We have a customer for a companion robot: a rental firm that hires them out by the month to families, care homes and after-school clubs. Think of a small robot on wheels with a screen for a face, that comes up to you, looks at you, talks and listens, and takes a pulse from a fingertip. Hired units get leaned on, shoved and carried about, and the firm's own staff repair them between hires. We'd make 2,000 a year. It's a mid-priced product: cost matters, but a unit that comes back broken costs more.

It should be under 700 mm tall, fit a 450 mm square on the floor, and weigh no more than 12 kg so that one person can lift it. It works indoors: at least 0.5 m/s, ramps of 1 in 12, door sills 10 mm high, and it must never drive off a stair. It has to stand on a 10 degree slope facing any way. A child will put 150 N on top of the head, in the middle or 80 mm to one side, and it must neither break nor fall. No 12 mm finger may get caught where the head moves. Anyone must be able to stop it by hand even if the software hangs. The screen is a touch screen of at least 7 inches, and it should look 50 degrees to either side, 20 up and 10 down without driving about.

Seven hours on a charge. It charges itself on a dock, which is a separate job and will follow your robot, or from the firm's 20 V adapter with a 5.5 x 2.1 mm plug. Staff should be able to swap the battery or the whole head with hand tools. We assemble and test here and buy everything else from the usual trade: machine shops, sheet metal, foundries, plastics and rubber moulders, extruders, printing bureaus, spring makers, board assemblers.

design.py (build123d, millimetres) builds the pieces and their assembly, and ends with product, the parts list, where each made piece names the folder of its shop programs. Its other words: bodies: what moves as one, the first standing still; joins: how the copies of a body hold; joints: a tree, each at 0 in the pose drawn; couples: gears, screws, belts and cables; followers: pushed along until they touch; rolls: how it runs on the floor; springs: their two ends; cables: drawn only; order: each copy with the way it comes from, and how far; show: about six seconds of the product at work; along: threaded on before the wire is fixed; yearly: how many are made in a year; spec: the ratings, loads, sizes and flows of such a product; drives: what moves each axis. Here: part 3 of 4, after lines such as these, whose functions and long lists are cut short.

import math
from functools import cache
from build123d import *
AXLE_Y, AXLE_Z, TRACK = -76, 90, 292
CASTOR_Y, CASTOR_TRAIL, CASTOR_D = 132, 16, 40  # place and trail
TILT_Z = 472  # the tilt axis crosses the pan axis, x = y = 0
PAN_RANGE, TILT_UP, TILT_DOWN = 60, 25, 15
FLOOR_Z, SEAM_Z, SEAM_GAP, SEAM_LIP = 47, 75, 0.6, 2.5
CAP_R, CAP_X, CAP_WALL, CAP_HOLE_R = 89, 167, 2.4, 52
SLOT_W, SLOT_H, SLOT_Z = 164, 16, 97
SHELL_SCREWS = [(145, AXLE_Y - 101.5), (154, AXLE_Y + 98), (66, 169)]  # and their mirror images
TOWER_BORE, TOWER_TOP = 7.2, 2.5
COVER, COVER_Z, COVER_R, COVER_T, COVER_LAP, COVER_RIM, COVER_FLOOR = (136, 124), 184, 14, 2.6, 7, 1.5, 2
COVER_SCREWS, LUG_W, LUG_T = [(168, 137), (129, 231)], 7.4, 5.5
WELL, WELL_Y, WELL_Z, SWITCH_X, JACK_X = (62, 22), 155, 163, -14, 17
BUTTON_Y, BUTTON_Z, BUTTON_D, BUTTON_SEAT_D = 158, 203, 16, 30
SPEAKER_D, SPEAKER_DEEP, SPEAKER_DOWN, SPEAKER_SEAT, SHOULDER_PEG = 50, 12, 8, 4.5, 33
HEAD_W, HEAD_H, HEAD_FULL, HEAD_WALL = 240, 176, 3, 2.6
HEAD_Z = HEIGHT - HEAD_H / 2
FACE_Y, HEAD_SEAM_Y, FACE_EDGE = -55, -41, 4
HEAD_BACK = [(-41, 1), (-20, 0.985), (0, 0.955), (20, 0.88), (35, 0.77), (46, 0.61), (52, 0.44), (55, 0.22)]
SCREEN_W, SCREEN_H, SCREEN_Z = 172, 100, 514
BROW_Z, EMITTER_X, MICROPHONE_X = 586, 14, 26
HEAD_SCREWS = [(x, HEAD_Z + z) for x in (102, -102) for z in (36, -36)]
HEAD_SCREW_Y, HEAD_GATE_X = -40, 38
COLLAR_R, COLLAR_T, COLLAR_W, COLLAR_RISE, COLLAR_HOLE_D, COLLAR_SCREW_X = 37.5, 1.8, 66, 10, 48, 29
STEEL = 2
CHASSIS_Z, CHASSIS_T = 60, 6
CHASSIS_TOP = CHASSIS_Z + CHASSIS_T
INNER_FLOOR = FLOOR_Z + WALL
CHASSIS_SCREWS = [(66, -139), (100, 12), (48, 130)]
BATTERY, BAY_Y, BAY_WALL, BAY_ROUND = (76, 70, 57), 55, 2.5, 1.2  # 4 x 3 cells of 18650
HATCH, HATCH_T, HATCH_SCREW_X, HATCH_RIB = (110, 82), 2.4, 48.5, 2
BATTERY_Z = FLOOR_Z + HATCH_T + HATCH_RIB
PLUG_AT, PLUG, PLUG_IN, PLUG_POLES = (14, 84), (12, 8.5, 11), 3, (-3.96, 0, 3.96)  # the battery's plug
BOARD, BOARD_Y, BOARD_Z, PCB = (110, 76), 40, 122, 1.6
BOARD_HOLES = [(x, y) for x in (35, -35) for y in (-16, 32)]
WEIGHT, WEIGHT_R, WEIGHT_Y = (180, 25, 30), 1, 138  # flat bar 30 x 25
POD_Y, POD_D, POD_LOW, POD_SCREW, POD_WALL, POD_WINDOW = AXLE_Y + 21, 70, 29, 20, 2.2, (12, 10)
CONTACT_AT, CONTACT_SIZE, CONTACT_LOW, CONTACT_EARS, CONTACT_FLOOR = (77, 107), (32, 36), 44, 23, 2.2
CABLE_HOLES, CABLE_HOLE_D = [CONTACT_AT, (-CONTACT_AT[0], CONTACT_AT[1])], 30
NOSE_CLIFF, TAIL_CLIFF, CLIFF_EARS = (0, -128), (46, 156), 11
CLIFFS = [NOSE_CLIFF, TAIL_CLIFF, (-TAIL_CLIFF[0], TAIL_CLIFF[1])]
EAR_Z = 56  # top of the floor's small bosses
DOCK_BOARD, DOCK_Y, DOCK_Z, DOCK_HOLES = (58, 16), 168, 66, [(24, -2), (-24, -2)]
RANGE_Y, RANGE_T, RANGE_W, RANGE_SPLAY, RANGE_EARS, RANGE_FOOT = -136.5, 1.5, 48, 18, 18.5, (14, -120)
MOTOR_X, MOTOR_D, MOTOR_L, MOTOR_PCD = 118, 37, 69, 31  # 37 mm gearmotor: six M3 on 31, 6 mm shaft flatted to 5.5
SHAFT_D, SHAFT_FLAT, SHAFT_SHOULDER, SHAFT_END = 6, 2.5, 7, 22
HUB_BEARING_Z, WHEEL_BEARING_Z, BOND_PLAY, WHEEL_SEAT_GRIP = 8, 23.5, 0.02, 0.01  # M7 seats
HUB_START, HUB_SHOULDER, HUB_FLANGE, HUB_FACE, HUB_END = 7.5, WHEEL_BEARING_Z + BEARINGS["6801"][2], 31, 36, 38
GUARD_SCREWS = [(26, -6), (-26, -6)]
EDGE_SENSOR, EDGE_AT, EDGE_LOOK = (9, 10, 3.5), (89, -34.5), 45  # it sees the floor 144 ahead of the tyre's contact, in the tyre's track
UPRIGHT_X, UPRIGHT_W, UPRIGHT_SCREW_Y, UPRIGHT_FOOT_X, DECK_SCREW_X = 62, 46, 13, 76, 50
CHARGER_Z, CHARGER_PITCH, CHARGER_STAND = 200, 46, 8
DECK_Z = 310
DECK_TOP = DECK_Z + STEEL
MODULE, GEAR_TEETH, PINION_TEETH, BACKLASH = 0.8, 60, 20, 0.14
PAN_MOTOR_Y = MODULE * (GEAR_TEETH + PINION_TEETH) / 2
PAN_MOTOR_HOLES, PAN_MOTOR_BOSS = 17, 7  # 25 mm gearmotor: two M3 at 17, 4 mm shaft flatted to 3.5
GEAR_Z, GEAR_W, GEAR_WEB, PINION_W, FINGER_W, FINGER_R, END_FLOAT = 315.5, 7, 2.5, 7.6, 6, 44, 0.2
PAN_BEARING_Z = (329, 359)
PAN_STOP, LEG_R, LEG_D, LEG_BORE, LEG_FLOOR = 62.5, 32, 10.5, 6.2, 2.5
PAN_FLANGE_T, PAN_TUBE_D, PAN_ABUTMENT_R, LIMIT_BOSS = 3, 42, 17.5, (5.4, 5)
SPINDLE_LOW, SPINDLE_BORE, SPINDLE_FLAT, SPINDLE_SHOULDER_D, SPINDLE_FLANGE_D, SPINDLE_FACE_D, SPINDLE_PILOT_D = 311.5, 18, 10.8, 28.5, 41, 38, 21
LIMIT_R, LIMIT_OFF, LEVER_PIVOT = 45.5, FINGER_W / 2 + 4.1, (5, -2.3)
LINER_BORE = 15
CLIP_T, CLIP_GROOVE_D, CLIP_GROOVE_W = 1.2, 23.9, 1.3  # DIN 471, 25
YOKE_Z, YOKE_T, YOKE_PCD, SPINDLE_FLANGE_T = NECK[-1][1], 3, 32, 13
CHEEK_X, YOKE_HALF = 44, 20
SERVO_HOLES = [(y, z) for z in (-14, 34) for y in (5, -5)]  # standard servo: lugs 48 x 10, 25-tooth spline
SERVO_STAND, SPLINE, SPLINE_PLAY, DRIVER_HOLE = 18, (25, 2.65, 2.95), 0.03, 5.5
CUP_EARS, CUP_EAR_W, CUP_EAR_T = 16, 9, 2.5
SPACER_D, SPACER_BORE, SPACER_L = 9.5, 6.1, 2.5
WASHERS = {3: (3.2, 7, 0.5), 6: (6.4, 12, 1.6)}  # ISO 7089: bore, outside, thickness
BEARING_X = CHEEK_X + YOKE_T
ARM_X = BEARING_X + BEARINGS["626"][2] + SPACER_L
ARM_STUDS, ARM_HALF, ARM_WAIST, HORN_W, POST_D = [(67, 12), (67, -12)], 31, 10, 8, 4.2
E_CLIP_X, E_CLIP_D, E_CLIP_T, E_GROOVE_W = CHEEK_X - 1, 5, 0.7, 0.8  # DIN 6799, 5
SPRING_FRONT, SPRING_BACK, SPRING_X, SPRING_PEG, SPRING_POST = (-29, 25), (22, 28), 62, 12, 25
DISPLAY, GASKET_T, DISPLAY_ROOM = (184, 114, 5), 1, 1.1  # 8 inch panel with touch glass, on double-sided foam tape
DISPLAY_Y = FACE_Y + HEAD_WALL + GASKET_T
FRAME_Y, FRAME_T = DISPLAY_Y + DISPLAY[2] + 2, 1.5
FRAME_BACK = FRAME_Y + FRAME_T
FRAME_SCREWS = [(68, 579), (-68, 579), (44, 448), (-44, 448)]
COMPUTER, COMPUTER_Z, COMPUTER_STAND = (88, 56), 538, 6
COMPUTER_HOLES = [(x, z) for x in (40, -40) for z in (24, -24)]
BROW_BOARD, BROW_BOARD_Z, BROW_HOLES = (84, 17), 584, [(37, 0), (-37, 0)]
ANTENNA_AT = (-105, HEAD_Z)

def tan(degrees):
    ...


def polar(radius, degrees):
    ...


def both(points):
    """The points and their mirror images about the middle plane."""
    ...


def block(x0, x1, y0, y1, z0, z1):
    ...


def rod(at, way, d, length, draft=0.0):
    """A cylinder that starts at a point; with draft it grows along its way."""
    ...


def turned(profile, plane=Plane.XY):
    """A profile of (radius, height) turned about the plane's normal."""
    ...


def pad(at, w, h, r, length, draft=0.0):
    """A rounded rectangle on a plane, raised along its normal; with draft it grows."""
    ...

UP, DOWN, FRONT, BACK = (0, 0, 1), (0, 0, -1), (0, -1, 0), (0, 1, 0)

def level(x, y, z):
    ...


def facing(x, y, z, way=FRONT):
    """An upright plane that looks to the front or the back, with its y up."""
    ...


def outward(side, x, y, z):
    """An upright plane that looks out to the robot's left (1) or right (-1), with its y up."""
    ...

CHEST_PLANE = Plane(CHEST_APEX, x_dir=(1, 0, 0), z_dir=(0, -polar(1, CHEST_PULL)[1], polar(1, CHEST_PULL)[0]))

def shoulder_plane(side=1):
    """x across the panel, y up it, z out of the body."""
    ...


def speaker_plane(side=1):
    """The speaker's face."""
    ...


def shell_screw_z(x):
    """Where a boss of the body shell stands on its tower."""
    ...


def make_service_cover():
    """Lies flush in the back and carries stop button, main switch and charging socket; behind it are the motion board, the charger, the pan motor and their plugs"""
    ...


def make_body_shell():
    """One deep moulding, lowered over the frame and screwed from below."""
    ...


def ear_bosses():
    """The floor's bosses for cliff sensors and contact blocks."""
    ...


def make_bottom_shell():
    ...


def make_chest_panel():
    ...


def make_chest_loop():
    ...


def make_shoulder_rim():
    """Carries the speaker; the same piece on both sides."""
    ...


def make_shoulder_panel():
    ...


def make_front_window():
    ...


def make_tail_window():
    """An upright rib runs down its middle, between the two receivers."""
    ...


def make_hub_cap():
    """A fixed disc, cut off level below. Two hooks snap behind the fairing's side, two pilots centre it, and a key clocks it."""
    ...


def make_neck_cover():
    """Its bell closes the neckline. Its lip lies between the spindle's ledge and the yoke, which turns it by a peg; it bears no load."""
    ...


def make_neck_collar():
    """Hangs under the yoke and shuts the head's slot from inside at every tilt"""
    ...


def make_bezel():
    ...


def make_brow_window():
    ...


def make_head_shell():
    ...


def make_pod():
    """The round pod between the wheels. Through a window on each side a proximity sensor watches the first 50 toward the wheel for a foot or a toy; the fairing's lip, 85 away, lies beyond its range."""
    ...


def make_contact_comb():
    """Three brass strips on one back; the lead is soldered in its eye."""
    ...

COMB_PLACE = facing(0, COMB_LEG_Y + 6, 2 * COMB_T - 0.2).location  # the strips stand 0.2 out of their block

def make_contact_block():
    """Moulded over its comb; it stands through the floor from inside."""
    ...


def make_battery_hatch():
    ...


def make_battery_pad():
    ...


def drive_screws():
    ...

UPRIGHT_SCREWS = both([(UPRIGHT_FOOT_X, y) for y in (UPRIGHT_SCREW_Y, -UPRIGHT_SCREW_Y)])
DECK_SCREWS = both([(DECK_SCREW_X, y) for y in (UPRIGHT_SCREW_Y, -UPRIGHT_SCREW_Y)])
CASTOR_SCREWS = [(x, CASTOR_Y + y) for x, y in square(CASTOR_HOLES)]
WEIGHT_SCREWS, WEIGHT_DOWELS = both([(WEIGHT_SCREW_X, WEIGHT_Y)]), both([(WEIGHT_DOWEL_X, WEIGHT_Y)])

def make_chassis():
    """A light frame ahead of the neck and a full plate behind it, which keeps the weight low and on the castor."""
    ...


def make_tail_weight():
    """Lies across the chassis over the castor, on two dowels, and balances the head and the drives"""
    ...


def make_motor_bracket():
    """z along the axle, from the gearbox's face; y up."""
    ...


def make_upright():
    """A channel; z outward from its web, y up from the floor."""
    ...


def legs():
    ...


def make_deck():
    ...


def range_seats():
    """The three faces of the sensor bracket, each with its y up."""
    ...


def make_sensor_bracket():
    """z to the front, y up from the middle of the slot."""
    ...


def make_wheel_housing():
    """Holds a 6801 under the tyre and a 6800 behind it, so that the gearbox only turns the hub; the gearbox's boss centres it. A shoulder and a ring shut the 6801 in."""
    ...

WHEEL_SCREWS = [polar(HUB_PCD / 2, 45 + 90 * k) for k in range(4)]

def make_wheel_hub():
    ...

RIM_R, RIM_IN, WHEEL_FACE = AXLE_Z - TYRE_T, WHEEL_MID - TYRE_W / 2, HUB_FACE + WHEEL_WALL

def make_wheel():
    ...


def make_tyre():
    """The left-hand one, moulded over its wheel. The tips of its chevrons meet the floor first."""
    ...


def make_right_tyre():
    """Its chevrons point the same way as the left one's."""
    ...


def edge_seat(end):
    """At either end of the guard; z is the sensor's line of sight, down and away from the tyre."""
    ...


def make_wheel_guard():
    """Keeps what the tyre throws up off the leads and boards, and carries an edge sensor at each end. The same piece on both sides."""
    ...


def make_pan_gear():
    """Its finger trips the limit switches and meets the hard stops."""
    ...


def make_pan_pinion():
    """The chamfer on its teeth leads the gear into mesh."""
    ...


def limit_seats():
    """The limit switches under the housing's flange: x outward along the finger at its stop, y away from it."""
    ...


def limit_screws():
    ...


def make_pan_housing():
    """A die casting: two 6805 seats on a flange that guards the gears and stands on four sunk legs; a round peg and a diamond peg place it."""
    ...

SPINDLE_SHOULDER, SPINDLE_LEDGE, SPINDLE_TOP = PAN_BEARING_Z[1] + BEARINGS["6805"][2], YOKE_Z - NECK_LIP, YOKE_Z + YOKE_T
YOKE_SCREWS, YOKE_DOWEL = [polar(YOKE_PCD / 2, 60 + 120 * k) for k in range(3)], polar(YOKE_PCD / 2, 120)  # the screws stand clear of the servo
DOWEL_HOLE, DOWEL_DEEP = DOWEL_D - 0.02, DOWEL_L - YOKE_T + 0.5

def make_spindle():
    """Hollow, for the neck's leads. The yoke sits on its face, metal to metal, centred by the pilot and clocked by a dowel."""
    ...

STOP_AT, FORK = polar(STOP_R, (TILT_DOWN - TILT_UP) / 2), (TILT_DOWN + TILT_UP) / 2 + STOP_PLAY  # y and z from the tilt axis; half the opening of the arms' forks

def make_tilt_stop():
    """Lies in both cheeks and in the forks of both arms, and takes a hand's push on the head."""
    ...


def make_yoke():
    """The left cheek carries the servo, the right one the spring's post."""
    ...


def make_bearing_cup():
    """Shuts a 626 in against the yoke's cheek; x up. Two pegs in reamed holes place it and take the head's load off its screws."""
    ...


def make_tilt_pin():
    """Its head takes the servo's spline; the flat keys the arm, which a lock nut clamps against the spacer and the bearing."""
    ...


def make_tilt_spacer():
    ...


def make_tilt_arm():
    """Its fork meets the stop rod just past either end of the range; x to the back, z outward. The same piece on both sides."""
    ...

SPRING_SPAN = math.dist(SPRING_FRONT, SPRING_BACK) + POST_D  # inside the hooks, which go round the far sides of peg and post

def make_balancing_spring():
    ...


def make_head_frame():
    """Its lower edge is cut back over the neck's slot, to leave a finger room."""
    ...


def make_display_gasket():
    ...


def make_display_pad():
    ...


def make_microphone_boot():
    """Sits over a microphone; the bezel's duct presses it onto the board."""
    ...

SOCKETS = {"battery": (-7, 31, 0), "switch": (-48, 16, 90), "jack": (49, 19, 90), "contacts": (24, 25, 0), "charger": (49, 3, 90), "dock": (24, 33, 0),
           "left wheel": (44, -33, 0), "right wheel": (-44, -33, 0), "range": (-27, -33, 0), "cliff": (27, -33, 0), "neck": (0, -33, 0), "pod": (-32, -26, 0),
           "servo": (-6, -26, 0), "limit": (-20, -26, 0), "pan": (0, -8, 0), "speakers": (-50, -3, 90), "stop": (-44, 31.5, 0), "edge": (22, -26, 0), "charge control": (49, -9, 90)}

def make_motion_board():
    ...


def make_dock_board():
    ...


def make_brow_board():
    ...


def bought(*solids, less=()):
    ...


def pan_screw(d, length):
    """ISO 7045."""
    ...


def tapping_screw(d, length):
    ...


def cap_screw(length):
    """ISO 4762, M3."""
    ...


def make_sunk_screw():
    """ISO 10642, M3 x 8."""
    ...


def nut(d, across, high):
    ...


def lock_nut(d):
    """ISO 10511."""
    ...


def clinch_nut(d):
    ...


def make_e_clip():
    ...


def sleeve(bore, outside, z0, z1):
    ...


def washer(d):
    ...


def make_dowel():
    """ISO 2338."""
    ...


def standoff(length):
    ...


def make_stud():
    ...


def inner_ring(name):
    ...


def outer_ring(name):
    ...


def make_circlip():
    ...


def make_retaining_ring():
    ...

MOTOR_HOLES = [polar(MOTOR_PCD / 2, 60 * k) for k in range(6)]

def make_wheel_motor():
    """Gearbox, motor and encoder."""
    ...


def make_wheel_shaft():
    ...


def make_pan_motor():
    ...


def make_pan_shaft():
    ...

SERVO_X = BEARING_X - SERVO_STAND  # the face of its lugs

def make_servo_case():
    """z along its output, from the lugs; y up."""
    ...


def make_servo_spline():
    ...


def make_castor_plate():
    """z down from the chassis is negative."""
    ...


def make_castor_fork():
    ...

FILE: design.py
def make_castor_wheel():
    r = CASTOR_D / 2
    return bought(turned([(2.54, -9.6), (5, -9.6), (5, -8), (r - 5, -8), (r - 5, -9), (r - 1.5, -9), (r, -7.5), (r, 7.5), (r - 1.5, 9), (r - 5, 9), (r - 5, 8), (5, 8), (5, 9.6), (2.54, 9.6)]))


def make_battery():
    socket = pad(level(PLUG_AT[0], PLUG_AT[1] - BAY_Y, BATTERY[2] - PLUG_IN), PLUG[0] - 0.06, PLUG[1] - 0.06, 0.5, PLUG_IN)
    return bought(pad(facing(0, BATTERY[1] / 2, BATTERY[2] / 2), BATTERY[0], BATTERY[2], 9, BATTERY[1]), less=[socket])


def make_battery_plug():
    return bought(pad(level(0, 0, 0), *PLUG[:2], 0.5, PLUG[2]), less=[rod((u, 0, 0), UP, 2.6, PLUG[2]) for u in PLUG_POLES])


def make_charger():
    """z away from its standoffs, y up."""
    return bought(pad(level(0, 0, 0), 27, 54, 1.5, PCB), rod((-3, -4, 1), UP, 14, 8), block(5, 12, -12, 2, 1, 5), *(rod((x, 12, 1), UP, 8, 11) for x in (6, -6)), block(-10, 10, -19, -13, 1, 9),
                  less=[rod((0, y, -1), UP, 3.2, 4) for y in (CHARGER_PITCH / 2, -CHARGER_PITCH / 2)])


def make_range_sensor():
    return bought(block(-14.75, 14.75, -6.5, 6.5, 0, 6.3), block(-14.75, 14.75, -4.2, 4.2, 6, 12), pad(level(0, 0, 0), 44.5, 7.5, 3.7, 1.5), block(-5, 5, 6, 12.4, 0.5, 6), *(rod((x, 0, 11), UP, 6.5, 2.5) for x in (10, -10)),
                  less=[rod((x, 0, -1), UP, 3.2, 4) for x in (RANGE_EARS, -RANGE_EARS)])


def make_cliff_sensor():
    """Looks down; z from its ears."""
    return bought(pad(level(0, 0, FLOOR_Z + 0.5 - EAR_Z), 14, 8, 0.5, EAR_Z - FLOOR_Z), pad(level(0, 0, 0), 2 * CLIFF_EARS + 6, 9, 1, 1.6), block(-4, 4, 3, 9, -1.5, 2.5), less=[rod((x, 0, -1), UP, 2.4, 4) for x in (CLIFF_EARS, -CLIFF_EARS)])


def make_edge_sensor():
    w, h, t = EDGE_SENSOR
    return bought(block(-w / 2, w / 2, -h / 2, h / 2, 0, t - 1), block(-1.2, 1.2, -2.2, 2.2, 0, t))


def make_side_sensor():
    return bought(block(-5.95, 5.95, -4.95, 4.95, -10, 0))


def make_limit_switch():
    case = block(-6.4, 6.4, -3.25, 3.25, -2.9, 2.9) - block(3, 7, -4, -1, -1.55, 1.55)
    return bought(case, rod((*LEVER_PIVOT, -2), UP, 1, 4), *(block(x - 0.45, x + 0.45, 3, 6.5, -0.2, 0.2) for x in (-5, 0, 5)), less=[rod((x, 1, -3), UP, 2.3, 6) for x in (3.25, -3.25)])


def make_limit_lever():
    strip = Solid.extrude(Face(Wire.make_polygon([(5.4, -3.1, -1.5), (-6.4, -6.4, -1.5), (-6.4, -6.7, -1.5), (5.4, -3.4, -1.5)])), (0, 0, 3))
    return bought(strip, rod((*LEVER_PIVOT, -1.5), UP, 2.2, 3), less=[rod((*LEVER_PIVOT, -2), UP, 1.06, 4)])


def make_cable_liner():
    return sleeve(LINER_BORE, SPINDLE_BORE - 0.1, SPINDLE_LOW - 2, SPINDLE_TOP + 2)


def make_grommet():
    r = CABLE_HOLE_D / 2
    return bought(turned([(r - 2, -1.5), (r + 1.5, -1.5), (r + 1.5, 0), (r, 0), (r, CHASSIS_T), (r + 1.5, CHASSIS_T), (r + 1.5, CHASSIS_T + 1.5), (r - 2, CHASSIS_T + 1.5)]))


def make_rocker_switch():
    rocker = Solid.extrude(Face(Wire.make_polygon([(-8.3, -5, 2), (8.3, -5, 2), (8.3, -5, 5.1), (-8.3, -5, 3.1)])), (0, 10, 0))
    latch = [(8, -11), (9, -11), (10.2, -COVER_FLOOR - 0.6), (10.2, -COVER_FLOOR), (9.6, -COVER_FLOOR), (9.6, -0.5), (8.9, -0.5), (8.9, -4), (8.4, -9.5), (8, -9.5)]
    latches = [Solid.extrude(Face(Wire.make_polygon([(side * x, -3, z) for x, z in latch])), (0, 6, 0)) for side in (1, -1)]
    case = block(-9.5, 9.5, -6.35, 6.35, -11, 0) - [block(8, 10, -3.5, 3.5, -12, 0), block(-10, -8, -3.5, 3.5, -12, 0)]
    return bought(case, *latches, block(-10.5, 10.5, -7.5, 7.5, 0, 2), rocker, *(block(x - 0.4, x + 0.4, -2.4, 2.4, -17.1, -11) for x in (3.5, -3.5)))


def make_stop_button():
    """It latches down, and a twist frees it; z from its seat."""
    r = BUTTON_D / 2
    case = turned([(0, -20), (r - 0.5, -20), (r - 0.5, -10), (r, -10), (r, 0), (r + 2, 0), (r + 2, 5), (6, 5), (6, 10), (12, 10), (12, 15), (9, 17.5), (0, 18.5)])
    return bought(case, *(block(x - 0.25, x + 0.25, -1.4, 1.4, -27, -20) for x in (3, -3)))


def make_jack():
    return bought(turned([(0, -13), (3.25, -13), (3.25, -8), (4, -8), (4, 0), (5, 0), (5, 2), (2.85, 2), (2.85, -7), (1, -7), (1, 1), (0, 1)]))


def make_speaker():
    r = SPEAKER_D / 2
    return bought(turned([(0, -SPEAKER_DEEP), (11, -SPEAKER_DEEP), (11, -7.5), (r - 4, -3), (r, -2.5), (r, 0), (r - 3, 0), (8, -4), (0, -2.5)]))


def make_display():
    return bought(pad(level(0, 0, -DISPLAY[2]), DISPLAY[0], DISPLAY[1], 1, DISPLAY[2]))


def make_computer():
    """z to the back, from its standoffs; the finned spreader lies on the processor."""
    fins = [block(x - 0.7, x + 0.7, -14, 16, 4, 11) for x in range(-15, 16, 5)]
    sockets = [block(22, 34, -14, 4, 1, 7), block(-34, -6, -27, -22, 1, 3.6), block(-26, -14, 21, 27, 1, 6), block(-5, 5, 21, 27, 1, 6), block(-34, -28, -5, 5, 1, 6)]
    return bought(pad(level(0, 0, 0), *COMPUTER, 3, PCB), block(-15.7, 15.7, -14, 16, 1, 5), *fins, *sockets, less=[rod((x, y, -1), UP, 3.2, 4) for x, y in COMPUTER_HOLES])


def make_camera():
    return bought(block(-4.25, 4.25, -4.25, 4.25, 0, 4), rod((0, 0, 3), UP, 6.4, 4.6))


def make_pulse_sensor():
    return bought(rod((0, 0, -2), UP, 16, 2), rod((0, 0, -1), UP, 10, HEAD_WALL + 1))


def make_antenna():
    return bought(block(-5, 5, -20, 20, 0, 0.5))


# ================================================================== places
SIDES = (1, -1)  # the robot's left, then its right


def standing(at, way=UP):
    """A screw, nut or standoff whose z points that way."""
    return Plane(at, z_dir=way).location


def drive(side, z=0.0):
    return outward(side, MOTOR_X + z, AXLE_Y, AXLE_Z).location

def tilt(side, x):
    """On the tilt axis: x to the back, z outward."""
    return Plane((side * x, 0, TILT_Z), x_dir=BACK, z_dir=(side, 0, 0)).location


def cups(x):
    """The bearing cups lie with their ears level and their pegs above the axis."""
    return [tilt(s, x) * Rot(0, 0, s * 90) for s in SIDES]


EDGE_PLACES = [drive(s) * edge_seat(s * end).location for s in SIDES for end in (-1, 1)]  # each side's front one first
SWITCH_PLACE, JACK_PLACE, BUTTON_PLACE = (facing(*at, BACK).location for at in ((SWITCH_X, WELL_Y, WELL_Z), (JACK_X, WELL_Y, WELL_Z), (0, BUTTON_Y, BUTTON_Z)))
RANGE_PLACE = facing(0, RANGE_Y, SLOT_Z).location
CHARGER_PLACE = outward(-1, -(UPRIGHT_X + STEEL - CHARGER_STAND), 0, CHARGER_Z).location
COMPUTER_PLACE = facing(0, FRAME_Y + COMPUTER_STAND, COMPUTER_Z, BACK).location
SPRING_ENDS = [Vector(-SPRING_X, y, TILT_Z + z) for y, z in (SPRING_BACK, SPRING_FRONT)]
SPRING_WAY = (SPRING_ENDS[1] - SPRING_ENDS[0]).normalized()
SPRING_START = SPRING_ENDS[0] - SPRING_WAY * POST_D / 2
PLUG_Z = BATTERY_Z + BATTERY[2] - PLUG_IN
PULSE_Y = HEAD_BACK[-1][0] - HEAD_WALL

if __name__ == "__main__":
    m3x5, m3x6, m3x8, m4x6, m4x8 = pan_screw(3, 5), pan_screw(3, 6), pan_screw(3, 8), pan_screw(4, 6), pan_screw(4, 8)
    small, medium, insert = tapping_screw(2.2, 6.5), tapping_screw(2.9, 9.5), sleeve(3, 4, -4, 0)
    copies = lambda part, places: [place * part for place in places]
    upright = lambda points, z, way=UP: [standing((x, y, z), way) for x, y in points]
    in_head = lambda points, y, z0=0: [standing((x, y, z0 + z), BACK) for x, z in points]
    on_wheels = lambda z, points=((0, 0),): [drive(s, z) * Pos(x, y, 0) for s in SIDES for x, y in points]
    on_tilt = lambda x: [tilt(s, x) for s in SIDES]
    on_cheek = lambda x, points, way: [standing((x, y, TILT_Z + z), (way, 0, 0)) for y, z in points]
    contacts = [Pos(x, y, CONTACT_LOW) for x, y in both([CONTACT_AT])]
    castor = Pos(0, CASTOR_Y, CHASSIS_Z)
    pan_bearings = [Pos(0, 0, z) for z in PAN_BEARING_Z]
    assembly = Compound(children=[
        make_bottom_shell(),  # Bottom shell-1
        *copies(insert, [standing((x, y, shell_screw_z(x)), DOWN) for x, y in both(SHELL_SCREWS)]),  # Shell insert
        *copies(m3x8, [standing((x, y, shell_screw_z(x) - TOWER_TOP), DOWN) for x, y in both(SHELL_SCREWS)]),  # Shell screw
        make_service_cover(),  # Service cover-1
        *copies(insert, [standing((0, y, z), BACK) for y, z in COVER_SCREWS]),  # Cover insert
        *copies(m3x6, [standing((0, y + COVER_FLOOR, z), BACK) for y, z in COVER_SCREWS]),  # Cover screw
        SWITCH_PLACE * make_rocker_switch(),  # Main switch-1
        JACK_PLACE * make_jack(),  # Charging socket-1
        JACK_PLACE * Pos(0, 0, -COVER_FLOOR - 4) * nut(8, 13, 4),  # Socket nut-1
        BUTTON_PLACE * make_stop_button(),  # Stop button-1
        BUTTON_PLACE * Pos(0, 0, -COVER_FLOOR - 4) * nut(BUTTON_D, 19, 4),  # Button nut-1
        CHEST_PLANE.location * make_chest_panel(),  # Chest panel-1
        CHEST_PLANE.location * make_chest_loop(),  # Chest loop-1
        *copies(make_shoulder_rim(), [shoulder_plane(s).location for s in SIDES]),  # Shoulder rim
        *copies(make_shoulder_panel(), [shoulder_plane(s).location for s in SIDES]),  # Shoulder panel
        *copies(make_speaker(), [speaker_plane(s).location for s in SIDES]),  # Speaker
        *copies(make_hub_cap(), on_wheels(CAP_X - MOTOR_X)),  # Hub cap
        make_front_window(),  # Front window-1
        make_tail_window(),  # Tail window-1
        Pos(0, POD_Y, POD_LOW) * make_pod(),  # Pod-1
        *copies(make_side_sensor(), [outward(s, POD_D / 2 - 0.9, POD_Y, FLOOR_Z - 5).location for s in SIDES]),  # Side sensor
        *copies(medium, upright([(0, POD_Y + POD_SCREW), (0, POD_Y - POD_SCREW)], INNER_FLOOR)),  # Pod screw
        *copies(make_contact_block(), contacts),  # Contact block
        *copies(make_contact_comb(), [at * COMB_PLACE for at in contacts]),  # Contact comb
        *copies(small, upright(ear_bosses()[6:], EAR_Z + 1.8)),  # Contact screw
        *copies(make_cliff_sensor(), [Pos(x, y, EAR_Z) for x, y in CLIFFS]),  # Cliff sensor
        *copies(small, upright(ear_bosses()[:6], EAR_Z + 1.6)),  # Cliff screw
        Pos(0, DOCK_Y, DOCK_Z) * make_dock_board(),  # Dock board-1
        *copies(small, upright([(x, DOCK_Y + y) for x, y in DOCK_HOLES], DOCK_Z + PCB)),  # Dock screw
        Pos(0, BAY_Y, BATTERY_Z) * make_battery(),  # Battery-1
        Pos(0, BAY_Y, BATTERY_Z + BATTERY[2]) * make_battery_pad(),  # Battery pad-1
        Pos(*PLUG_AT, PLUG_Z) * make_battery_plug(),  # Battery plug-1
        Pos(0, BAY_Y, FLOOR_Z) * make_battery_hatch(),  # Battery hatch-1
        *copies(insert, upright(both([(HATCH_SCREW_X, BAY_Y)]), FLOOR_Z + HATCH_T, DOWN)),  # Hatch insert
        *copies(make_sunk_screw(), upright(both([(HATCH_SCREW_X, BAY_Y)]), FLOOR_Z, DOWN)),  # Hatch screw
        Pos(0, 0, CHASSIS_Z) * make_chassis(),  # Chassis-1
        *copies(make_grommet(), upright(CABLE_HOLES, CHASSIS_Z)),  # Grommet
        *copies(m4x8, upright(both(CHASSIS_SCREWS), CHASSIS_Z - TOWER_TOP, DOWN)),  # Chassis screw
        castor * make_castor_plate(),  # Castor plate-1
        castor * make_castor_fork(),  # Castor fork-1
        Pos(0, CASTOR_Y + CASTOR_TRAIL, CASTOR_D / 2) * Rot(0, 90, 0) * make_castor_wheel(),  # Castor wheel-1
        *copies(m4x6, upright(CASTOR_SCREWS, CHASSIS_Z - 2, DOWN)),  # Castor screw
        *copies(make_dowel(), upright(WEIGHT_DOWELS, CHASSIS_Z)),  # Weight dowel
        Pos(0, WEIGHT_Y, CHASSIS_TOP) * make_tail_weight(),  # Tail weight-1
        *copies(pan_screw(4, 35), upright(WEIGHT_SCREWS, CHASSIS_TOP + WEIGHT[2])),  # Weight screw
        *copies(make_motor_bracket(), on_wheels(0)),  # Motor bracket
        *copies(m4x6, upright(drive_screws(), CHASSIS_TOP + STEEL)),  # Bracket screw
        *copies(make_wheel_motor(), on_wheels(0)),  # Wheel motor
        *copies(make_wheel_shaft(), on_wheels(0)),  # Wheel motor shaft
        *copies(make_wheel_housing(), on_wheels(0)),  # Wheel bearing housing
        *copies(cap_screw(8), on_wheels(5, MOTOR_HOLES)),  # Motor screw
        *copies(make_wheel_guard(), on_wheels(0)),  # Wheel guard
        *copies(medium, [at * Rot(180, 0, 0) for at in on_wheels(0, GUARD_SCREWS)]),  # Guard screw
        *copies(make_edge_sensor(), EDGE_PLACES),  # Edge sensor
        *copies(outer_ring("6800"), on_wheels(HUB_BEARING_Z)),  # Hub bearing outer
        *copies(inner_ring("6800"), on_wheels(HUB_BEARING_Z)),  # Hub bearing inner
        *copies(outer_ring("6801"), on_wheels(WHEEL_BEARING_Z)),  # Wheel bearing outer
        *copies(inner_ring("6801"), on_wheels(WHEEL_BEARING_Z)),  # Wheel bearing inner
        *copies(make_retaining_ring(), on_wheels(HUB_SHOULDER)),  # Bearing ring
        *copies(make_wheel_hub(), on_wheels(0)),  # Wheel hub
        *copies(washer(3), on_wheels(SHAFT_END)),  # Shaft washer
        *copies(m3x8, on_wheels(SHAFT_END + WASHERS[3][2])),  # Shaft screw
        *copies(make_wheel(), on_wheels(0)),  # Wheel
        drive(1) * make_tyre(),  # Tyre-1
        drive(-1) * make_right_tyre(),  # Right tyre-1
        *copies(m3x8, on_wheels(WHEEL_FACE, WHEEL_SCREWS)),  # Wheel screw
        RANGE_PLACE * make_sensor_bracket(),  # Sensor bracket-1
        *copies(m4x6, upright(both([RANGE_FOOT]), CHASSIS_TOP + RANGE_T)),  # Sensor bracket screw
        *copies(clinch_nut(3), [RANGE_PLACE * seat * Pos(x, 0, -RANGE_T) * Rot(180, 0, 0) for seat in range_seats() for x in (RANGE_EARS, -RANGE_EARS)]),  # Range nut
        *copies(make_range_sensor(), [RANGE_PLACE * seat for seat in range_seats()]),  # Range sensor
        *copies(m3x5, [RANGE_PLACE * seat * Pos(x, 0, 1.5) for seat in range_seats() for x in (RANGE_EARS, -RANGE_EARS)]),  # Range screw
        Pos(0, BOARD_Y, BOARD_Z) * make_motion_board(),  # Motion board-1
        *copies(medium, upright([(x, BOARD_Y + y) for x, y in BOARD_HOLES], BOARD_Z + PCB)),  # Board screw
        *copies(make_upright(), [outward(s, UPRIGHT_X, 0, 0).location for s in SIDES]),  # Upright
        *copies(m4x6, upright(UPRIGHT_SCREWS, CHASSIS_TOP + STEEL)),  # Upright screw
        *copies(standoff(CHARGER_STAND), [CHARGER_PLACE * Pos(0, y, -CHARGER_STAND) for y in (CHARGER_PITCH / 2, -CHARGER_PITCH / 2)]),  # Charger standoff
        CHARGER_PLACE * make_charger(),  # Charger-1
        *copies(m3x6, [CHARGER_PLACE * Pos(0, y, PCB) for y in (CHARGER_PITCH / 2, -CHARGER_PITCH / 2)]),  # Charger screw
        Pos(0, 0, DECK_Z) * make_deck(),  # Deck-1
        *copies(clinch_nut(4), upright(DECK_SCREWS, DECK_Z - STEEL, DOWN)),  # Deck nut
        *copies(clinch_nut(3), upright(legs(), DECK_Z, DOWN)),  # Pan housing nut
        *copies(m4x6, upright(DECK_SCREWS, DECK_TOP)),  # Deck screw
        Pos(0, PAN_MOTOR_Y, DECK_Z) * make_pan_motor(),  # Pan motor-1
        Pos(0, PAN_MOTOR_Y, DECK_Z) * make_pan_shaft(),  # Pan motor shaft-1
        *copies(m3x6, upright(both([(PAN_MOTOR_HOLES / 2, PAN_MOTOR_Y)]), DECK_TOP)),  # Pan motor screw
        Pos(0, PAN_MOTOR_Y, GEAR_Z - 0.3) * make_pan_pinion(),  # Pan pinion-1
        make_pan_housing(),  # Pan housing-1
        *copies(m3x6, upright(legs(), DECK_TOP + LEG_FLOOR)),  # Pan housing screw
        *copies(make_limit_switch(), limit_seats()),  # Limit switch
        *copies(make_limit_lever(), limit_seats()),  # Limit lever
        *copies(pan_screw(2, 10), upright(limit_screws(), PAN_BEARING_Z[0] - 5.8, DOWN)),  # Limit screw
        *copies(outer_ring("6805"), pan_bearings),  # Pan bearing outer
        *copies(inner_ring("6805"), pan_bearings),  # Pan bearing inner
        make_spindle(),  # Spindle-1
        Pos(*YOKE_DOWEL, YOKE_Z - DOWEL_DEEP) * make_dowel(),  # Yoke dowel-1
        make_cable_liner(),  # Cable liner-1
        Pos(0, 0, GEAR_Z) * make_pan_gear(),  # Pan gear-1
        Pos(0, 0, GEAR_Z - CLIP_T) * make_circlip(),  # Circlip-1
        make_neck_cover(),  # Neck cover-1
        Pos(0, 0, YOKE_Z) * make_yoke(),  # Yoke-1
        *copies(cap_screw(10), upright(YOKE_SCREWS, YOKE_Z + YOKE_T)),  # Yoke screw
        make_neck_collar(),  # Neck collar-1
        *copies(medium, upright(both([(COLLAR_SCREW_X, 0)]), YOKE_Z + YOKE_T)),  # Collar screw
        *copies(standoff(SERVO_STAND), on_cheek(BEARING_X, SERVO_HOLES, -1)),  # Servo standoff
        tilt(1, SERVO_X) * make_servo_case(),  # Tilt servo-1
        tilt(1, SERVO_X) * make_servo_spline(),  # Tilt servo output-1
        *copies(m3x8, on_cheek(SERVO_X - 2.5, SERVO_HOLES, -1)),  # Servo screw
        on_cheek(0, [STOP_AT], 1)[0] * make_tilt_stop(),  # Tilt stop-1
        *copies(make_e_clip(), [Plane((s * E_CLIP_X, STOP_AT[0], TILT_Z + STOP_AT[1]), x_dir=FRONT, z_dir=(s, 0, 0)).location for s in SIDES]),  # Stop clip
        *copies(clinch_nut(3), [at * Pos(0, y, 0) * Rot(180, 0, 0) for at in cups(CHEEK_X) for y in (CUP_EARS, -CUP_EARS)]),  # Cup nut
        *copies(make_bearing_cup(), cups(BEARING_X)),  # Bearing cup
        *copies(m3x8, [at * Pos(0, y, 0) for at in cups(BEARING_X + CUP_EAR_T) for y in (CUP_EARS, -CUP_EARS)]),  # Cup screw
        *copies(outer_ring("626"), on_tilt(BEARING_X)),  # Tilt bearing outer
        *copies(inner_ring("626"), on_tilt(BEARING_X)),  # Tilt bearing inner
        *copies(make_tilt_pin(), on_tilt(BEARING_X)),  # Tilt pin
        *copies(make_tilt_spacer(), on_tilt(ARM_X - SPACER_L)),  # Tilt spacer
        *copies(make_tilt_arm(), on_tilt(ARM_X)),  # Tilt arm
        *copies(washer(6), on_tilt(ARM_X + STEEL)),  # Arm washer
        *copies(lock_nut(6), on_tilt(ARM_X + STEEL + WASHERS[6][2])),  # Arm nut
        on_cheek(-ARM_X, [SPRING_FRONT], -1)[0] * standoff(SPRING_PEG),  # Spring peg-1
        on_cheek(-CHEEK_X, [SPRING_BACK], -1)[0] * standoff(SPRING_POST),  # Spring post-1
        *copies(m3x5, on_cheek(-ARM_X - SPRING_PEG, [SPRING_FRONT], -1) + on_cheek(-CHEEK_X - SPRING_POST, [SPRING_BACK], -1)),  # Spring screw
        standing(SPRING_START, SPRING_WAY) * make_balancing_spring(),  # Balancing spring-1
        facing(0, FRAME_BACK, 0).location * make_head_frame(),  # Head frame-1
        *copies(make_stud(), in_head(both(ARM_STUDS), FRAME_Y, TILT_Z)),  # Frame stud
        *copies(lock_nut(3), in_head(both(ARM_STUDS), FRAME_BACK + STEEL, TILT_Z)),  # Frame nut
        *copies(medium, in_head(FRAME_SCREWS, FRAME_BACK)),  # Frame screw
        *copies(standoff(COMPUTER_STAND), in_head(COMPUTER_HOLES, FRAME_Y, COMPUTER_Z)),  # Computer standoff
        COMPUTER_PLACE * make_computer(),  # Computer-1
        *copies(m3x6, in_head(COMPUTER_HOLES, FRAME_Y + COMPUTER_STAND + PCB, COMPUTER_Z)),  # Computer screw
        facing(0, DISPLAY_Y, SCREEN_Z).location * make_display(),  # Display-1
        facing(0, DISPLAY_Y, SCREEN_Z).location * make_display_gasket(),  # Display gasket-1
        *copies(make_display_pad(), [facing(x, FRAME_Y, SCREEN_Z).location for x in (86, -86)]),  # Display pad
        make_bezel(),  # Bezel-1
        make_brow_window(),  # Brow window-1
        facing(0, FRAME_Y + PCB, BROW_BOARD_Z).location * make_brow_board(),  # Brow board-1
        *copies(small, in_head(BROW_HOLES, FRAME_Y + PCB, BROW_BOARD_Z)),  # Brow screw
        *copies(make_microphone_boot(), [facing(s * MICROPHONE_X, FRAME_Y, BROW_Z).location for s in SIDES]),  # Microphone boot
        facing(0, FRAME_Y, BROW_Z).location * make_camera(),  # Camera-1
        facing(ANTENNA_AT[0], FACE_Y + HEAD_WALL, ANTENNA_AT[1], BACK).location * make_antenna(),  # Antenna-1
        make_head_shell(),  # Head shell-1
        standing((0, PULSE_Y, HEAD_Z), BACK) * make_pulse_sensor(),  # Pulse sensor-1
        *copies(medium, in_head(HEAD_SCREWS, HEAD_SCREW_Y + TOWER_TOP)),  # Head screw
        make_body_shell(),  # Body shell-1
    ])


# ================================================================== the product
def made(name, material, finish, **more):
    return {name: {"folder": name.lower().replace(" ", "_"), "material": material, "finish": finish, **more}}


def unit(name, sold_as, finish, grams, material="steel", **more):
    return {name: {"bought": sold_as, "finish": finish, "material": material, "grams": grams, **more}}


def standard(size, *names):
    return {name: {"bought": size} for name in names}


def tapped(d, points, z0, z1, pitch=0.5):
    return [{"male": False, "d": d, "pitch": pitch, "from": [x, y, z0], "to": [x, y, z1]} for x, y in points]


def named(piece, *numbers):
    return [f"{piece}-{k}" for k in numbers]


def every(piece, count):
    return named(piece, *range(1, count + 1))


def put(names, way=UP, travel=30, **more):
    return {"put": [names] if isinstance(names, str) else names, "from": list(way), "travel": travel, **more}


def first(*names):
    return {"put": list(names)}


def lead(d, *corners, finish="black rubber"):
    """A cable along straight runs, rounded at each corner. A corner is (x, y, z); a body's name holds for those after it."""
    body, points = "base", []
    for c in corners:
        if isinstance(c, str):
            body = c
        else:
            points.append((body, Vector(c)))
    ways = [(b - a).normalized() for (_, a), (_, b) in zip(points, points[1:])]
    through = [(*points[0], ways[0])]
    for (body, p), a, b in zip(points[1:], ways, ways[1:]):
        reach = max(3.5 * d, 4) * tan(a.get_angle(b) / 2)
        through += [(body, p - a * reach, a), (body, p + b * reach, b)] if reach > 0.5 else [(body, p, b)]
    through.append((*points[-1], ways[-1]))
    return {"d": d, "finish": finish, "through": [[body, [round(v, 2) for v in p], [round(v, 3) for v in way]] for body, p, way in through]}


def plug(name, top, along=0.0):
    """Down from a height into a socket of the motion board."""
    x, y, turn = SOCKETS[name]
    u, v = polar(along, turn)
    return (x + u, BOARD_Y + y + v, top), (x + u, BOARD_Y + y + v, BOARD_Z + PCB + 7)


def on(place, *points):
    return [tuple((place * Pos(*p)).position) for p in points]


def edge_leads(side, front, rear):
    """The front one climbs over its guard's rim; the rear one runs straight inboard."""
    along, across, _ = EDGE_SENSOR
    over = [(side * 138, AXLE_Y - u, AXLE_Z + v) for u, v in (polar(98, a) for a in (-8, 10, 30, 50, 70, 90))]
    x, y, z = on(rear, (0, 0, 1.2))[0]
    return [lead(1.6, *on(front, (along / 2, side * 3, 1.2)), *over, (side * 30, AXLE_Y, over[-1][2]), *plug("edge", 165, side)),
            lead(1.6, (x - side * across / 2, y, z), (side * 125, y, z), (side * 125, y, 154), (side * 60, 33, 154), *plug("edge", 154, 3 * side))]


def cover_lead(d, start, top, name, along, finish):
    """It has a loop, so that the service cover comes a hand's breadth away before it is unplugged."""
    x, y, z = start
    return lead(d, start, (x, 112, z), (1.5 * x, 104, top), *plug(name, top, along), finish=finish)


TYRES = {1: "Tyre-1", 2: "Right tyre-1"}


def wheel_steps(k, side):
    out, two, four, six = (side, 0, 0), (2 * k - 1, 2 * k), range(4 * k - 3, 4 * k + 1), range(6 * k - 5, 6 * k + 1)
    return [{"group": f"wheel {k}", "steps": [first(f"Wheel-{k}"), put(TYRES[k], out)]},
            {"group": f"guard {k}", "steps": [first(f"Wheel guard-{k}"), *(put(f"Edge sensor-{n}", Plane(EDGE_PLACES[n - 1]).z_dir, 12) for n in two)]},
            # both bearings are pressed in on the bench, by their outer rings
            {"group": f"housing {k}", "steps": [first(f"Wheel bearing housing-{k}"), put([f"Hub bearing outer-{k}", f"Hub bearing inner-{k}"], out),
                                                put([f"Wheel bearing outer-{k}", f"Wheel bearing inner-{k}"], out), put(f"Bearing ring-{k}", out)]},
            {"group": f"drive {k}", "steps": [
                first(f"Motor bracket-{k}"), put([f"Wheel motor-{k}", f"Wheel motor shaft-{k}"], (-side, 0, 0)), put(f"@housing {k}", out), put(named("Motor screw", *six), out),
                put(f"@guard {k}", out, 40), put(named("Guard screw", *two), (-side, 0, 0)),
                put(f"Wheel hub-{k}", out), put(f"Shaft washer-{k}", out), put(f"Shaft screw-{k}", out), put(f"@wheel {k}", out), put(named("Wheel screw", *four), out)]},
            put(f"@drive {k}", UP, 130)]


def tilt_steps(k, side):
    out = (side, 0, 0)
    return [put([f"Tilt bearing outer-{k}", f"Tilt bearing inner-{k}"], out), put(f"Bearing cup-{k}", out), put(named("Cup screw", 2 * k - 1, 2 * k), out), put(f"Tilt pin-{k}", (-side, 0, 0), 24)]


def arm_steps(k, side):
    return [put(name, (side, 0, 0)) for name in (f"Tilt spacer-{k}", f"Tilt arm-{k}" if side > 0 else "@right arm", f"Arm washer-{k}", f"Arm nut-{k}")]


def range_steps(k, way):
    return [put(named("Range nut", 2 * k - 1, 2 * k), -way, 12), put(f"Range sensor-{k}", way), put(named("Range screw", 2 * k - 1, 2 * k), way)]


def shoulder_steps(k, side):
    out = shoulder_plane(side).z_dir
    return [{"group": f"shoulder {k}", "steps": [first(f"Shoulder rim-{k}"), put(f"Speaker-{k}", -out), put(f"Shoulder panel-{k}", out)]}, put(f"@shoulder {k}", out, 40)]


WHITE, GREY, PURPLE, SMOKED, ZINC = "white plastic", "#c9cacc plastic", "#8a14d2 plastic", "#0c0c0e plastic", "zinc steel"
RED, BLACK = "red rubber", "black rubber"
WHEEL_MOTOR, PAN_MOTOR = "37 mm centre-shaft geared DC motor 12 V 56:1 0.6 N m with Hall encoder", "25 mm geared DC motor 12 V 150:1 0.3 N m with Hall encoder"
SERVO, CASTOR = "standard-size metal-geared serial bus servo 6 V 0.6 N m with overload clutch, output position and load feedback", "swivel castor 40 mm with plate"
LIMIT = "subminiature lever microswitch 30 V 0.1 A"
LEFT, RIGHT = (1, 0, 0), (-1, 0, 0)
wheel_body = lambda k: [TYRES[k], *(f"{n}-{k}" for n in ("Wheel", "Wheel hub", "Wheel motor shaft", "Wheel bearing inner", "Hub bearing inner", "Shaft washer", "Shaft screw")), *named("Wheel screw", *range(4 * k - 3, 4 * k + 1))]

product = {
    "name": "Screen-faced companion robot",
    "yearly": 2000,
    "pieces": {
        **made("Body shell", "ABS", WHITE), **made("Bottom shell", "ABS", WHITE), **made("Chest panel", "ABS", WHITE), **made("Chest loop", "ABS", PURPLE),
        **made("Shoulder rim", "ABS", PURPLE), **made("Shoulder panel", "ABS", WHITE), **made("Hub cap", "ABS", WHITE), **made("Neck cover", "ABS", GREY), **made("Neck collar", "ABS", GREY),
        **made("Bezel", "ABS", WHITE), **made("Head shell", "ABS", WHITE), **made("Pod", "ABS", WHITE), **made("Battery hatch", "ABS", WHITE), **made("Service cover", "ABS", WHITE),
        **made("Front window", "PC", SMOKED), **made("Tail window", "PC", SMOKED), **made("Brow window", "PC", SMOKED),
        **made("Contact block", "ABS", "dark grey plastic"), **made("Contact comb", "brass C260", "nickel"),
        **made("Wheel", "ABS", GREY), **made("Wheel guard", "ABS", GREY), **made("Tyre", "TPE", "black rubber"), **made("Right tyre", "TPE", "black rubber"),
        **made("Wheel hub", "aluminium 6061-T6", "aluminium"), **made("Wheel bearing housing", "aluminium 6061-T6", "aluminium"),
        **made("Chassis", "mild steel S235", ZINC), **made("Tail weight", "mild steel S235", ZINC), **made("Motor bracket", "steel DC01", ZINC), **made("Upright", "steel DC01", ZINC), **made("Deck", "steel DC01", ZINC),
        **made("Sensor bracket", "steel DC01", ZINC), **made("Yoke", "mild steel S235", ZINC), **made("Tilt arm", "steel DC01", ZINC), **made("Head frame", "aluminium 5052-H32", "aluminium"),
        **made("Pan housing", "aluminium A380", "aluminium", threads=tapped(2, limit_screws(), PAN_BEARING_Z[0], PAN_BEARING_Z[0] + LIMIT_BOSS[1], 0.4)), **made("Pan gear", "acetal (POM)", "#efe9d8 plastic"), **made("Pan pinion", "brass C360", "brass"), **made("Tilt stop", "free-cutting steel 11SMnPb30", ZINC),
        **made("Spindle", "aluminium 6061-T6", "aluminium"), **made("Bearing cup", "PBT-GF30", "black plastic"), **made("Tilt pin", "stainless steel 303", "stainless steel"),
        **made("Tilt spacer", "aluminium 6061-T6", "aluminium"), **made("Balancing spring", "stainless steel 304", "stainless steel"),
        **made("Display gasket", "foam", "black foam"), **made("Display pad", "foam", "black foam"), **made("Battery pad", "foam", "black foam"), **made("Microphone boot", "silicone", "black rubber"),
        **made("Motion board", "FR4", "green plastic"), **made("Dock board", "FR4", "green plastic"), **made("Brow board", "FR4", "green plastic"),
        **unit("Wheel motor", WHEEL_MOTOR, "steel", 195, threads=tapped(3, MOTOR_HOLES, 0, -5)), **unit("Wheel motor shaft", WHEEL_MOTOR, "steel", 8, threads=tapped(3, [(0, 0)], SHAFT_END, SHAFT_END - 9)),
        **unit("Pan motor", PAN_MOTOR, "steel", 100, threads=tapped(3, both([(PAN_MOTOR_HOLES / 2, 0)]), 0, -5)), **unit("Pan motor shaft", PAN_MOTOR, "steel", 2.5),
        **unit("Tilt servo", SERVO, "black plastic", 56, "plastic"), **unit("Tilt servo output", SERVO, "steel", 4),
        **unit("Castor plate", CASTOR, ZINC, 45), **unit("Castor fork", CASTOR, ZINC, 32), **unit("Castor wheel", CASTOR, "dark grey plastic", 25, "PA6"),
        **unit("Battery", "lithium-ion pack 4S3P 18650 14.4 V 10.2 Ah with protection board and thermistor", "#2a5fb0 plastic", 620, "plastic"),
        **unit("Battery plug", "3-pole keyed plug 3.96 mm 10 A", "white plastic", 1.5, "PA6"),
        **unit("Charger", "4-cell lithium-ion charger module 20 V in, 16.8 V 3 A out, with thermistor cut-off, charge termination, timer, inhibit input and status output", "#1c4f9c plastic", 22, "FR4"),
        **unit("Computer", "ARM single-board computer 5 V 6 W with Wi-Fi, Bluetooth, audio amplifier and heat sink", "#1d5a34 plastic", 70, "FR4"),
        **unit("Display", "8 inch touch display module 5 V 2 W", "#dfe1e3 plastic", 215, "glass"),
        **unit("Camera", "5 megapixel camera module", "black plastic", 2, "plastic"), **unit("Antenna", "self-adhesive 2.4 GHz antenna", "black plastic", 1, "plastic"),
        **unit("Pulse sensor", "optical pulse sensor module 3.3 V", "black plastic", 2, "plastic"), **unit("Speaker", "50 mm speaker 4 ohm 3 W", "black plastic", 38),
        **unit("Range sensor", "infrared range sensor 10 to 80 cm 5 V", "black plastic", 4, "plastic"), **unit("Cliff sensor", "infrared cliff sensor 5 V", "black plastic", 3, "plastic"),
        **unit("Edge sensor", "time-of-flight distance sensor module 5 V with threshold output", "black plastic", 0.5, "plastic"),
        **unit("Side sensor", "infrared proximity sensor 0.5 to 5 cm 3.3 V with switching output", SMOKED, 2, "plastic"), **unit("Limit switch", LIMIT, "black plastic", 0.7, "plastic"), **unit("Limit lever", LIMIT, "steel", 0.1),
        **unit("Cable liner", "nylon conduit 18 x 15", "black plastic", 12, "PA6"), **unit("Grommet", "rubber grommet for a 30 mm hole", "black rubber", 1.8, "rubber"),
        **unit("Circlip", "DIN 471 circlip 25 x 1.2", "blackened steel", 2, "spring steel", flexible=True), **unit("Main switch", "snap-in rocker switch 21 x 15, 10 A", "black plastic", 4, "PA6"),
        **unit("Bearing ring", "spiral retaining ring for a 21 mm bore", "blackened steel", 0.4, "spring steel", flexible=True),
        **unit("Stop button", "16 mm latching mushroom stop button, normally closed, 30 V 3 A", "#c8201e plastic", 9, "plastic", threads=[{"male": True, "d": BUTTON_D, "pitch": 1, "from": [0, 0, 0], "to": [0, 0, -10]}]),
        **unit("Button nut", "M16 x 1 panel nut", "black plastic", 0.6, "PA6", threads=[{"male": False, "d": BUTTON_D, "pitch": 1, "from": [0, 0, 0], "to": [0, 0, 4]}]),
        **standard("ISO7089 M3", "Shaft washer"), **standard("ISO7089 M6", "Arm washer"), **standard("ISO2338 3x8", "Yoke dowel", "Weight dowel"), **standard("JACK 5.5x2.1", "Charging socket"), **standard("ISO4035 M8x1", "Socket nut"),
        **standard("BEARING 6800", "Hub bearing outer", "Hub bearing inner"), **standard("BEARING 6801", "Wheel bearing outer", "Wheel bearing inner"),

        **standard("BEARING 6805", "Pan bearing outer", "Pan bearing inner"), **standard("BEARING 626", "Tilt bearing outer", "Tilt bearing inner"),
        **standard("TAPPING 2.9x9.5", "Pod screw", "Frame screw", "Head screw", "Board screw", "Guard screw", "Collar screw"),
        **standard("TAPPING 2.2x6.5", "Contact screw", "Cliff screw", "Dock screw", "Brow screw"), **standard("ISO7045 M2x10", "Limit screw"),
        **standard("ISO7045 M4x35", "Weight screw"), **standard("ISO7045 M4x8", "Chassis screw"), **standard("ISO7045 M4x6", "Castor screw", "Bracket screw", "Sensor bracket screw", "Upright screw", "Deck screw"),
        **standard("ISO7045 M3x5", "Range screw", "Spring screw"), **standard("ISO7045 M3x6", "Charger screw", "Pan motor screw", "Pan housing screw", "Computer screw", "Cover screw"),
        **standard("ISO7045 M3x8", "Shell screw", "Shaft screw", "Wheel screw", "Servo screw", "Cup screw"), **standard("ISO4762 M3x8", "Motor screw"), **standard("ISO4762 M3x10", "Yoke screw"), **standard("ISO10642 M3x8", "Hatch screw"),
        **standard("INSERT M3x4", "Hatch insert", "Shell insert", "Cover insert"), **standard("STUD M3x8", "Frame stud"), **standard("ISO10511 M3", "Frame nut"), **standard("ISO7040 M6", "Arm nut"),
        **standard("CLINCH M3", "Range nut", "Pan housing nut", "Cup nut"), **standard("CLINCH M4", "Deck nut"), **standard("DIN6799 5", "Stop clip"),
        **standard("STANDOFF M3x6", "Computer standoff"), **standard("STANDOFF M3x8", "Charger standoff"), **standard("STANDOFF M3x12", "Spring peg"), **standard("STANDOFF M3x18", "Servo standoff"), **standard("STANDOFF M3x25", "Spring post"),
    },
    "bodies": {
        "base": ["Bottom shell-1"],
        "left wheel": wheel_body(1), "right wheel": wheel_body(2),
        "castor fork": ["Castor fork-1"], "castor wheel": ["Castor wheel-1"],
        "left limit": ["Limit lever-1"], "right limit": ["Limit lever-2"],
        "pan pinion": ["Pan pinion-1", "Pan motor shaft-1"],
        "neck": ["Spindle-1", "Pan gear-1", "Circlip-1", "Cable liner-1", *every("Pan bearing inner", 2), "Neck cover-1", "Yoke-1", *every("Yoke screw", 3), *every("Servo standoff", 4), "Tilt servo-1", *every("Servo screw", 4),
                 "Yoke dowel-1", "Neck collar-1", *every("Collar screw", 2), "Spring post-1", "Spring screw-2",
                 "Tilt stop-1", *every("Bearing cup", 2), *every("Cup screw", 4), *every("Cup nut", 4), *every("Stop clip", 2), *every("Tilt bearing outer", 2), "Balancing spring-1"],
        "head": ["Bezel-1", "Head shell-1", "Brow window-1", "Head frame-1", "Display-1", "Display gasket-1", "Computer-1", "Brow board-1", "Camera-1", "Antenna-1", "Pulse sensor-1", "Tilt servo output-1", "Spring peg-1", "Spring screw-1",
                 *(c for n in ("Tilt bearing inner", "Tilt pin", "Tilt spacer", "Tilt arm", "Arm washer", "Arm nut", "Display pad", "Brow screw", "Microphone boot") for c in every(n, 2)),
                 *(c for n in ("Frame stud", "Frame nut", "Frame screw", "Computer standoff", "Computer screw", "Head screw") for c in every(n, 4))],
    },
    # Screws in metal that have no lock nut are set with threadlocker, but for those of the battery hatch and the service cover.
    # Where such a screw passes through ABS or into an insert (wheel, shell and chassis screws), the lock is a dry nylon patch on its thread: liquid threadlocker cracks ABS.
    "joins": [
        *([a, "Body shell-1", "glue"] for a in ("Chest panel-1", "Chest loop-1", "Front window-1", *every("Shoulder rim", 2))), *([a, "Body shell-1", "press"] for a in every("Shell insert", 6) + every("Cover insert", 2)),
        *([a, "Bezel-1", "glue"] for a in ("Brow window-1", "Display gasket-1", "Antenna-1")),
        ["Tail window-1", "Bottom shell-1", "glue"], ["Display-1", "Display gasket-1", "glue"], ["Camera-1", "Brow board-1", "glue"], ["Pulse sensor-1", "Head shell-1", "glue"], ["Battery pad-1", "Battery-1", "glue"],
        ["Main switch-1", "Service cover-1", "snap"], ["Battery plug-1", "Battery-1", "press"], ["Pan pinion-1", "Pan motor shaft-1", "glue"], ["Circlip-1", "Spindle-1", "snap"], ["Cable liner-1", "Spindle-1", "glue"],
        ["Pan bearing inner-1", "Spindle-1", "glue"], ["Pan bearing inner-2", "Spindle-1", "press"], ["Yoke dowel-1", "Spindle-1", "press"], ["Spring post-1", "Yoke-1", "press"],
        ["Spring peg-1", "Tilt arm-2", "press"], *([tyre, f"Wheel-{k}", "overmould"] for k, tyre in TYRES.items()), *([a, "Sensor bracket-1", "press"] for a in every("Range nut", 6)),
        *(join for k in (1, 2, 3, 4) for join in ([f"Edge sensor-{k}", f"Wheel guard-{(k + 1) // 2}", "glue"], [f"Deck nut-{k}", f"Upright-{2 - k % 2}", "press"])),
        *([f"{a}-{k}", f"{b}-{k}", how] for k in (1, 2) for a, b, how in (
            ("Shoulder panel", "Shoulder rim", "glue"), ("Speaker", "Shoulder rim", "glue"), ("Contact block", "Contact comb", "overmould"),
            ("Wheel bearing outer", "Wheel bearing housing", "press"), ("Wheel bearing inner", "Wheel hub", "glue"), ("Bearing ring", "Wheel bearing housing", "snap"),
            ("Hub bearing outer", "Wheel bearing housing", "press"), ("Hub bearing inner", "Wheel hub", "glue"), ("Wheel hub", "Wheel motor shaft", "glue"))),
        *([f"{a}-{k}", b, how] for k in (1, 2) for a, b, how in (
            ("Hub cap", "Body shell-1", "snap"), ("Hub cap", "Bottom shell-1", "snap"), ("Side sensor", "Pod-1", "glue"), ("Display pad", "Head frame-1", "glue"), ("Hatch insert", "Bottom shell-1", "press"), ("Charger standoff", "Upright-1", "press"),
            ("Pan bearing outer", "Pan housing-1", "press"), ("Stop clip", "Tilt stop-1", "snap"), ("Microphone boot", "Brow board-1", "glue"), ("Weight dowel", "Chassis-1", "press"))),
        *([f"{a}-{k}", b, "press"] for k in (1, 2, 3, 4) for a, b in (("Servo standoff", "Yoke-1"), ("Cup nut", "Yoke-1"), ("Pan housing nut", "Deck-1"), ("Frame stud", "Head frame-1"), ("Computer standoff", "Head frame-1"))),
    ],
    "joints": [
        {"name": "left wheel", "type": "hinge", "on": "base", "moves": "left wheel", "at": [TRACK / 2, AXLE_Y, AXLE_Z], "axis": [1, 0, 0]},
        {"name": "right wheel", "type": "hinge", "on": "base", "moves": "right wheel", "at": [-TRACK / 2, AXLE_Y, AXLE_Z], "axis": [1, 0, 0]},
        {"name": "castor swivel", "type": "hinge", "on": "base", "moves": "castor fork", "at": [0, CASTOR_Y, CHASSIS_Z - 7], "axis": [0, 0, 1]},
        {"name": "castor roll", "type": "hinge", "on": "castor fork", "moves": "castor wheel", "at": [0, CASTOR_Y + CASTOR_TRAIL, CASTOR_D / 2], "axis": [1, 0, 0]},
        {"name": "pan", "type": "hinge", "on": "base", "moves": "neck", "at": [0, 0, PAN_BEARING_Z[1]], "axis": [0, 0, 1], "range": [-PAN_RANGE, PAN_RANGE]},
        {"name": "pan motor", "type": "hinge", "on": "base", "moves": "pan pinion", "at": [0, PAN_MOTOR_Y, DECK_Z], "axis": [0, 0, 1]},
        {"name": "tilt", "type": "hinge", "on": "neck", "moves": "head", "at": [0, 0, TILT_Z], "axis": [-1, 0, 0], "range": [-TILT_DOWN, TILT_UP]},
        *({"name": name, "type": "hinge", "on": "base", "moves": name, "at": list(on(seat, (*LEVER_PIVOT, 0))[0]), "axis": [0, 0, -s], "range": [0, 14]} for name, s, seat in zip(("left limit", "right limit"), SIDES, limit_seats())),
    ],
    "followers": [{"joint": name, "between": [f"Limit lever-{k}", "Pan gear-1"], "toward": -1} for k, name in ((1, "left limit"), (2, "right limit"))],
    "couples": [{"follows": "pan motor", "drive": "pan", "ratio": -GEAR_TEETH / PINION_TEETH, "between": ["Pan pinion-1", "Pan gear-1"]}],
    "drives": [
        {"joint": "left wheel", "by": ["Wheel motor-1", "Wheel motor shaft-1"], "rated": 0.6, "peak": 2.3, "speed": 382},
        {"joint": "right wheel", "by": ["Wheel motor-2", "Wheel motor shaft-2"], "rated": 0.6, "peak": 2.3, "speed": 382},
        {"joint": "pan", "by": ["Pan motor-1", "Pan motor shaft-1"], "rated": 0.8, "peak": 2, "speed": 60},
        # The servo stalls at 1.2 N m, and its own clutch gives way before that. It reads its output past the clutch, so a slip loses nothing.
        {"joint": "tilt", "by": ["Tilt servo-1", "Tilt servo output-1"], "rated": 0.6, "peak": 0.9, "speed": 40},
    ],
    "rolls": {"along": [0, -1, 0], "wheels": [["left wheel", TYRES[1]], ["right wheel", TYRES[2]], ["castor roll", "Castor wheel-1"]]},
    "springs": [{"copy": "Balancing spring-1", "from": ["neck", list(SPRING_START)], "to": ["head", list(SPRING_START + SPRING_WAY * SPRING_SPAN)]}],
    # Rails. Battery, 14.4 V: through the 7.5 A fuse and the main switch to the motion board. Charge, 20 V 3.25 A: from the socket or the
    #   two contact combs, through a diode each, to the charger, which gives the battery 16.8 V 3 A. The pack's thermistor goes to the charger, which
    #   charges only from 0 to 45 C and ends the charge by itself, with the main switch on or off. The controller reads socket, combs and the charger's
    #   state, can inhibit the charger, and holds the motors off while the cord is in.
    # Motor rail, 14.4 V, 7 A peak: behind a transistor that opens on a stall or a watchdog timeout; the stop button breaks its gate circuit, whatever the controller does.
    #   It feeds three H-bridges, pulsed to 12 V, for the wheel motors (2.8 A peak each) and the pan motor (1.3 A), and the 6 V 2.5 A converter of the tilt servo,
    #   which answers with position and load on its one signal wire.
    # Brake: a relay is held in through the same stop button and enable. Whenever the motor rail is cut, and with the main switch off, its normally closed
    #   contacts lay 15 ohm across each wheel motor.
    # 5 V, 3 A: converter on the motion board, for the range, cliff and edge sensors and, through the neck harness, the computer, display, camera and brow board.
    # 3.3 V, 0.2 A: controller, gyro, the two side sensors and the three encoders, which share their motors' leads. The limit switches go to two inputs.
    # The neck harness also carries the serial link up and the two speaker pairs down.
    # The bridges brake at 1.5 m/s2. Forward the controller keeps to 0.5 m/s, and stops in 83, and 10 more for sensing, within the edge sensors' lead of 144.
    # Backward, and at the tail when it turns on the spot, it keeps to 0.2 m/s, and stops in 17, within the tail sensors' lead of 40 over the castor.
    # The battery's lead has a loop, so that the pack comes out through the hatch and is unplugged there.
    "cables": [
        *(lead(2.2, (PLUG_AT[0] + u, PLUG_AT[1], PLUG_Z), (PLUG_AT[0] + u, PLUG_AT[1], 195 + u), *plug("battery", 195 + u, u), finish=colour) for u, colour in zip(PLUG_POLES, (RED, "white rubber", BLACK))),
        *(cover_lead(2.2, on(SWITCH_PLACE, (u, 0, -17.1))[0], 222 + u / 2, "switch", -u / 2, RED) for u in (3.5, -3.5)),
        *(cover_lead(2, on(JACK_PLACE, (u, 0, -13))[0], 222 - u, "jack", u, colour) for u, colour in ((-1.3, BLACK), (1.3, RED))),
        *(cover_lead(1.4, on(BUTTON_PLACE, (u, 0, -27))[0], 250 + u / 3, "stop", -u / 3, "yellow rubber") for u in (3, -3)),
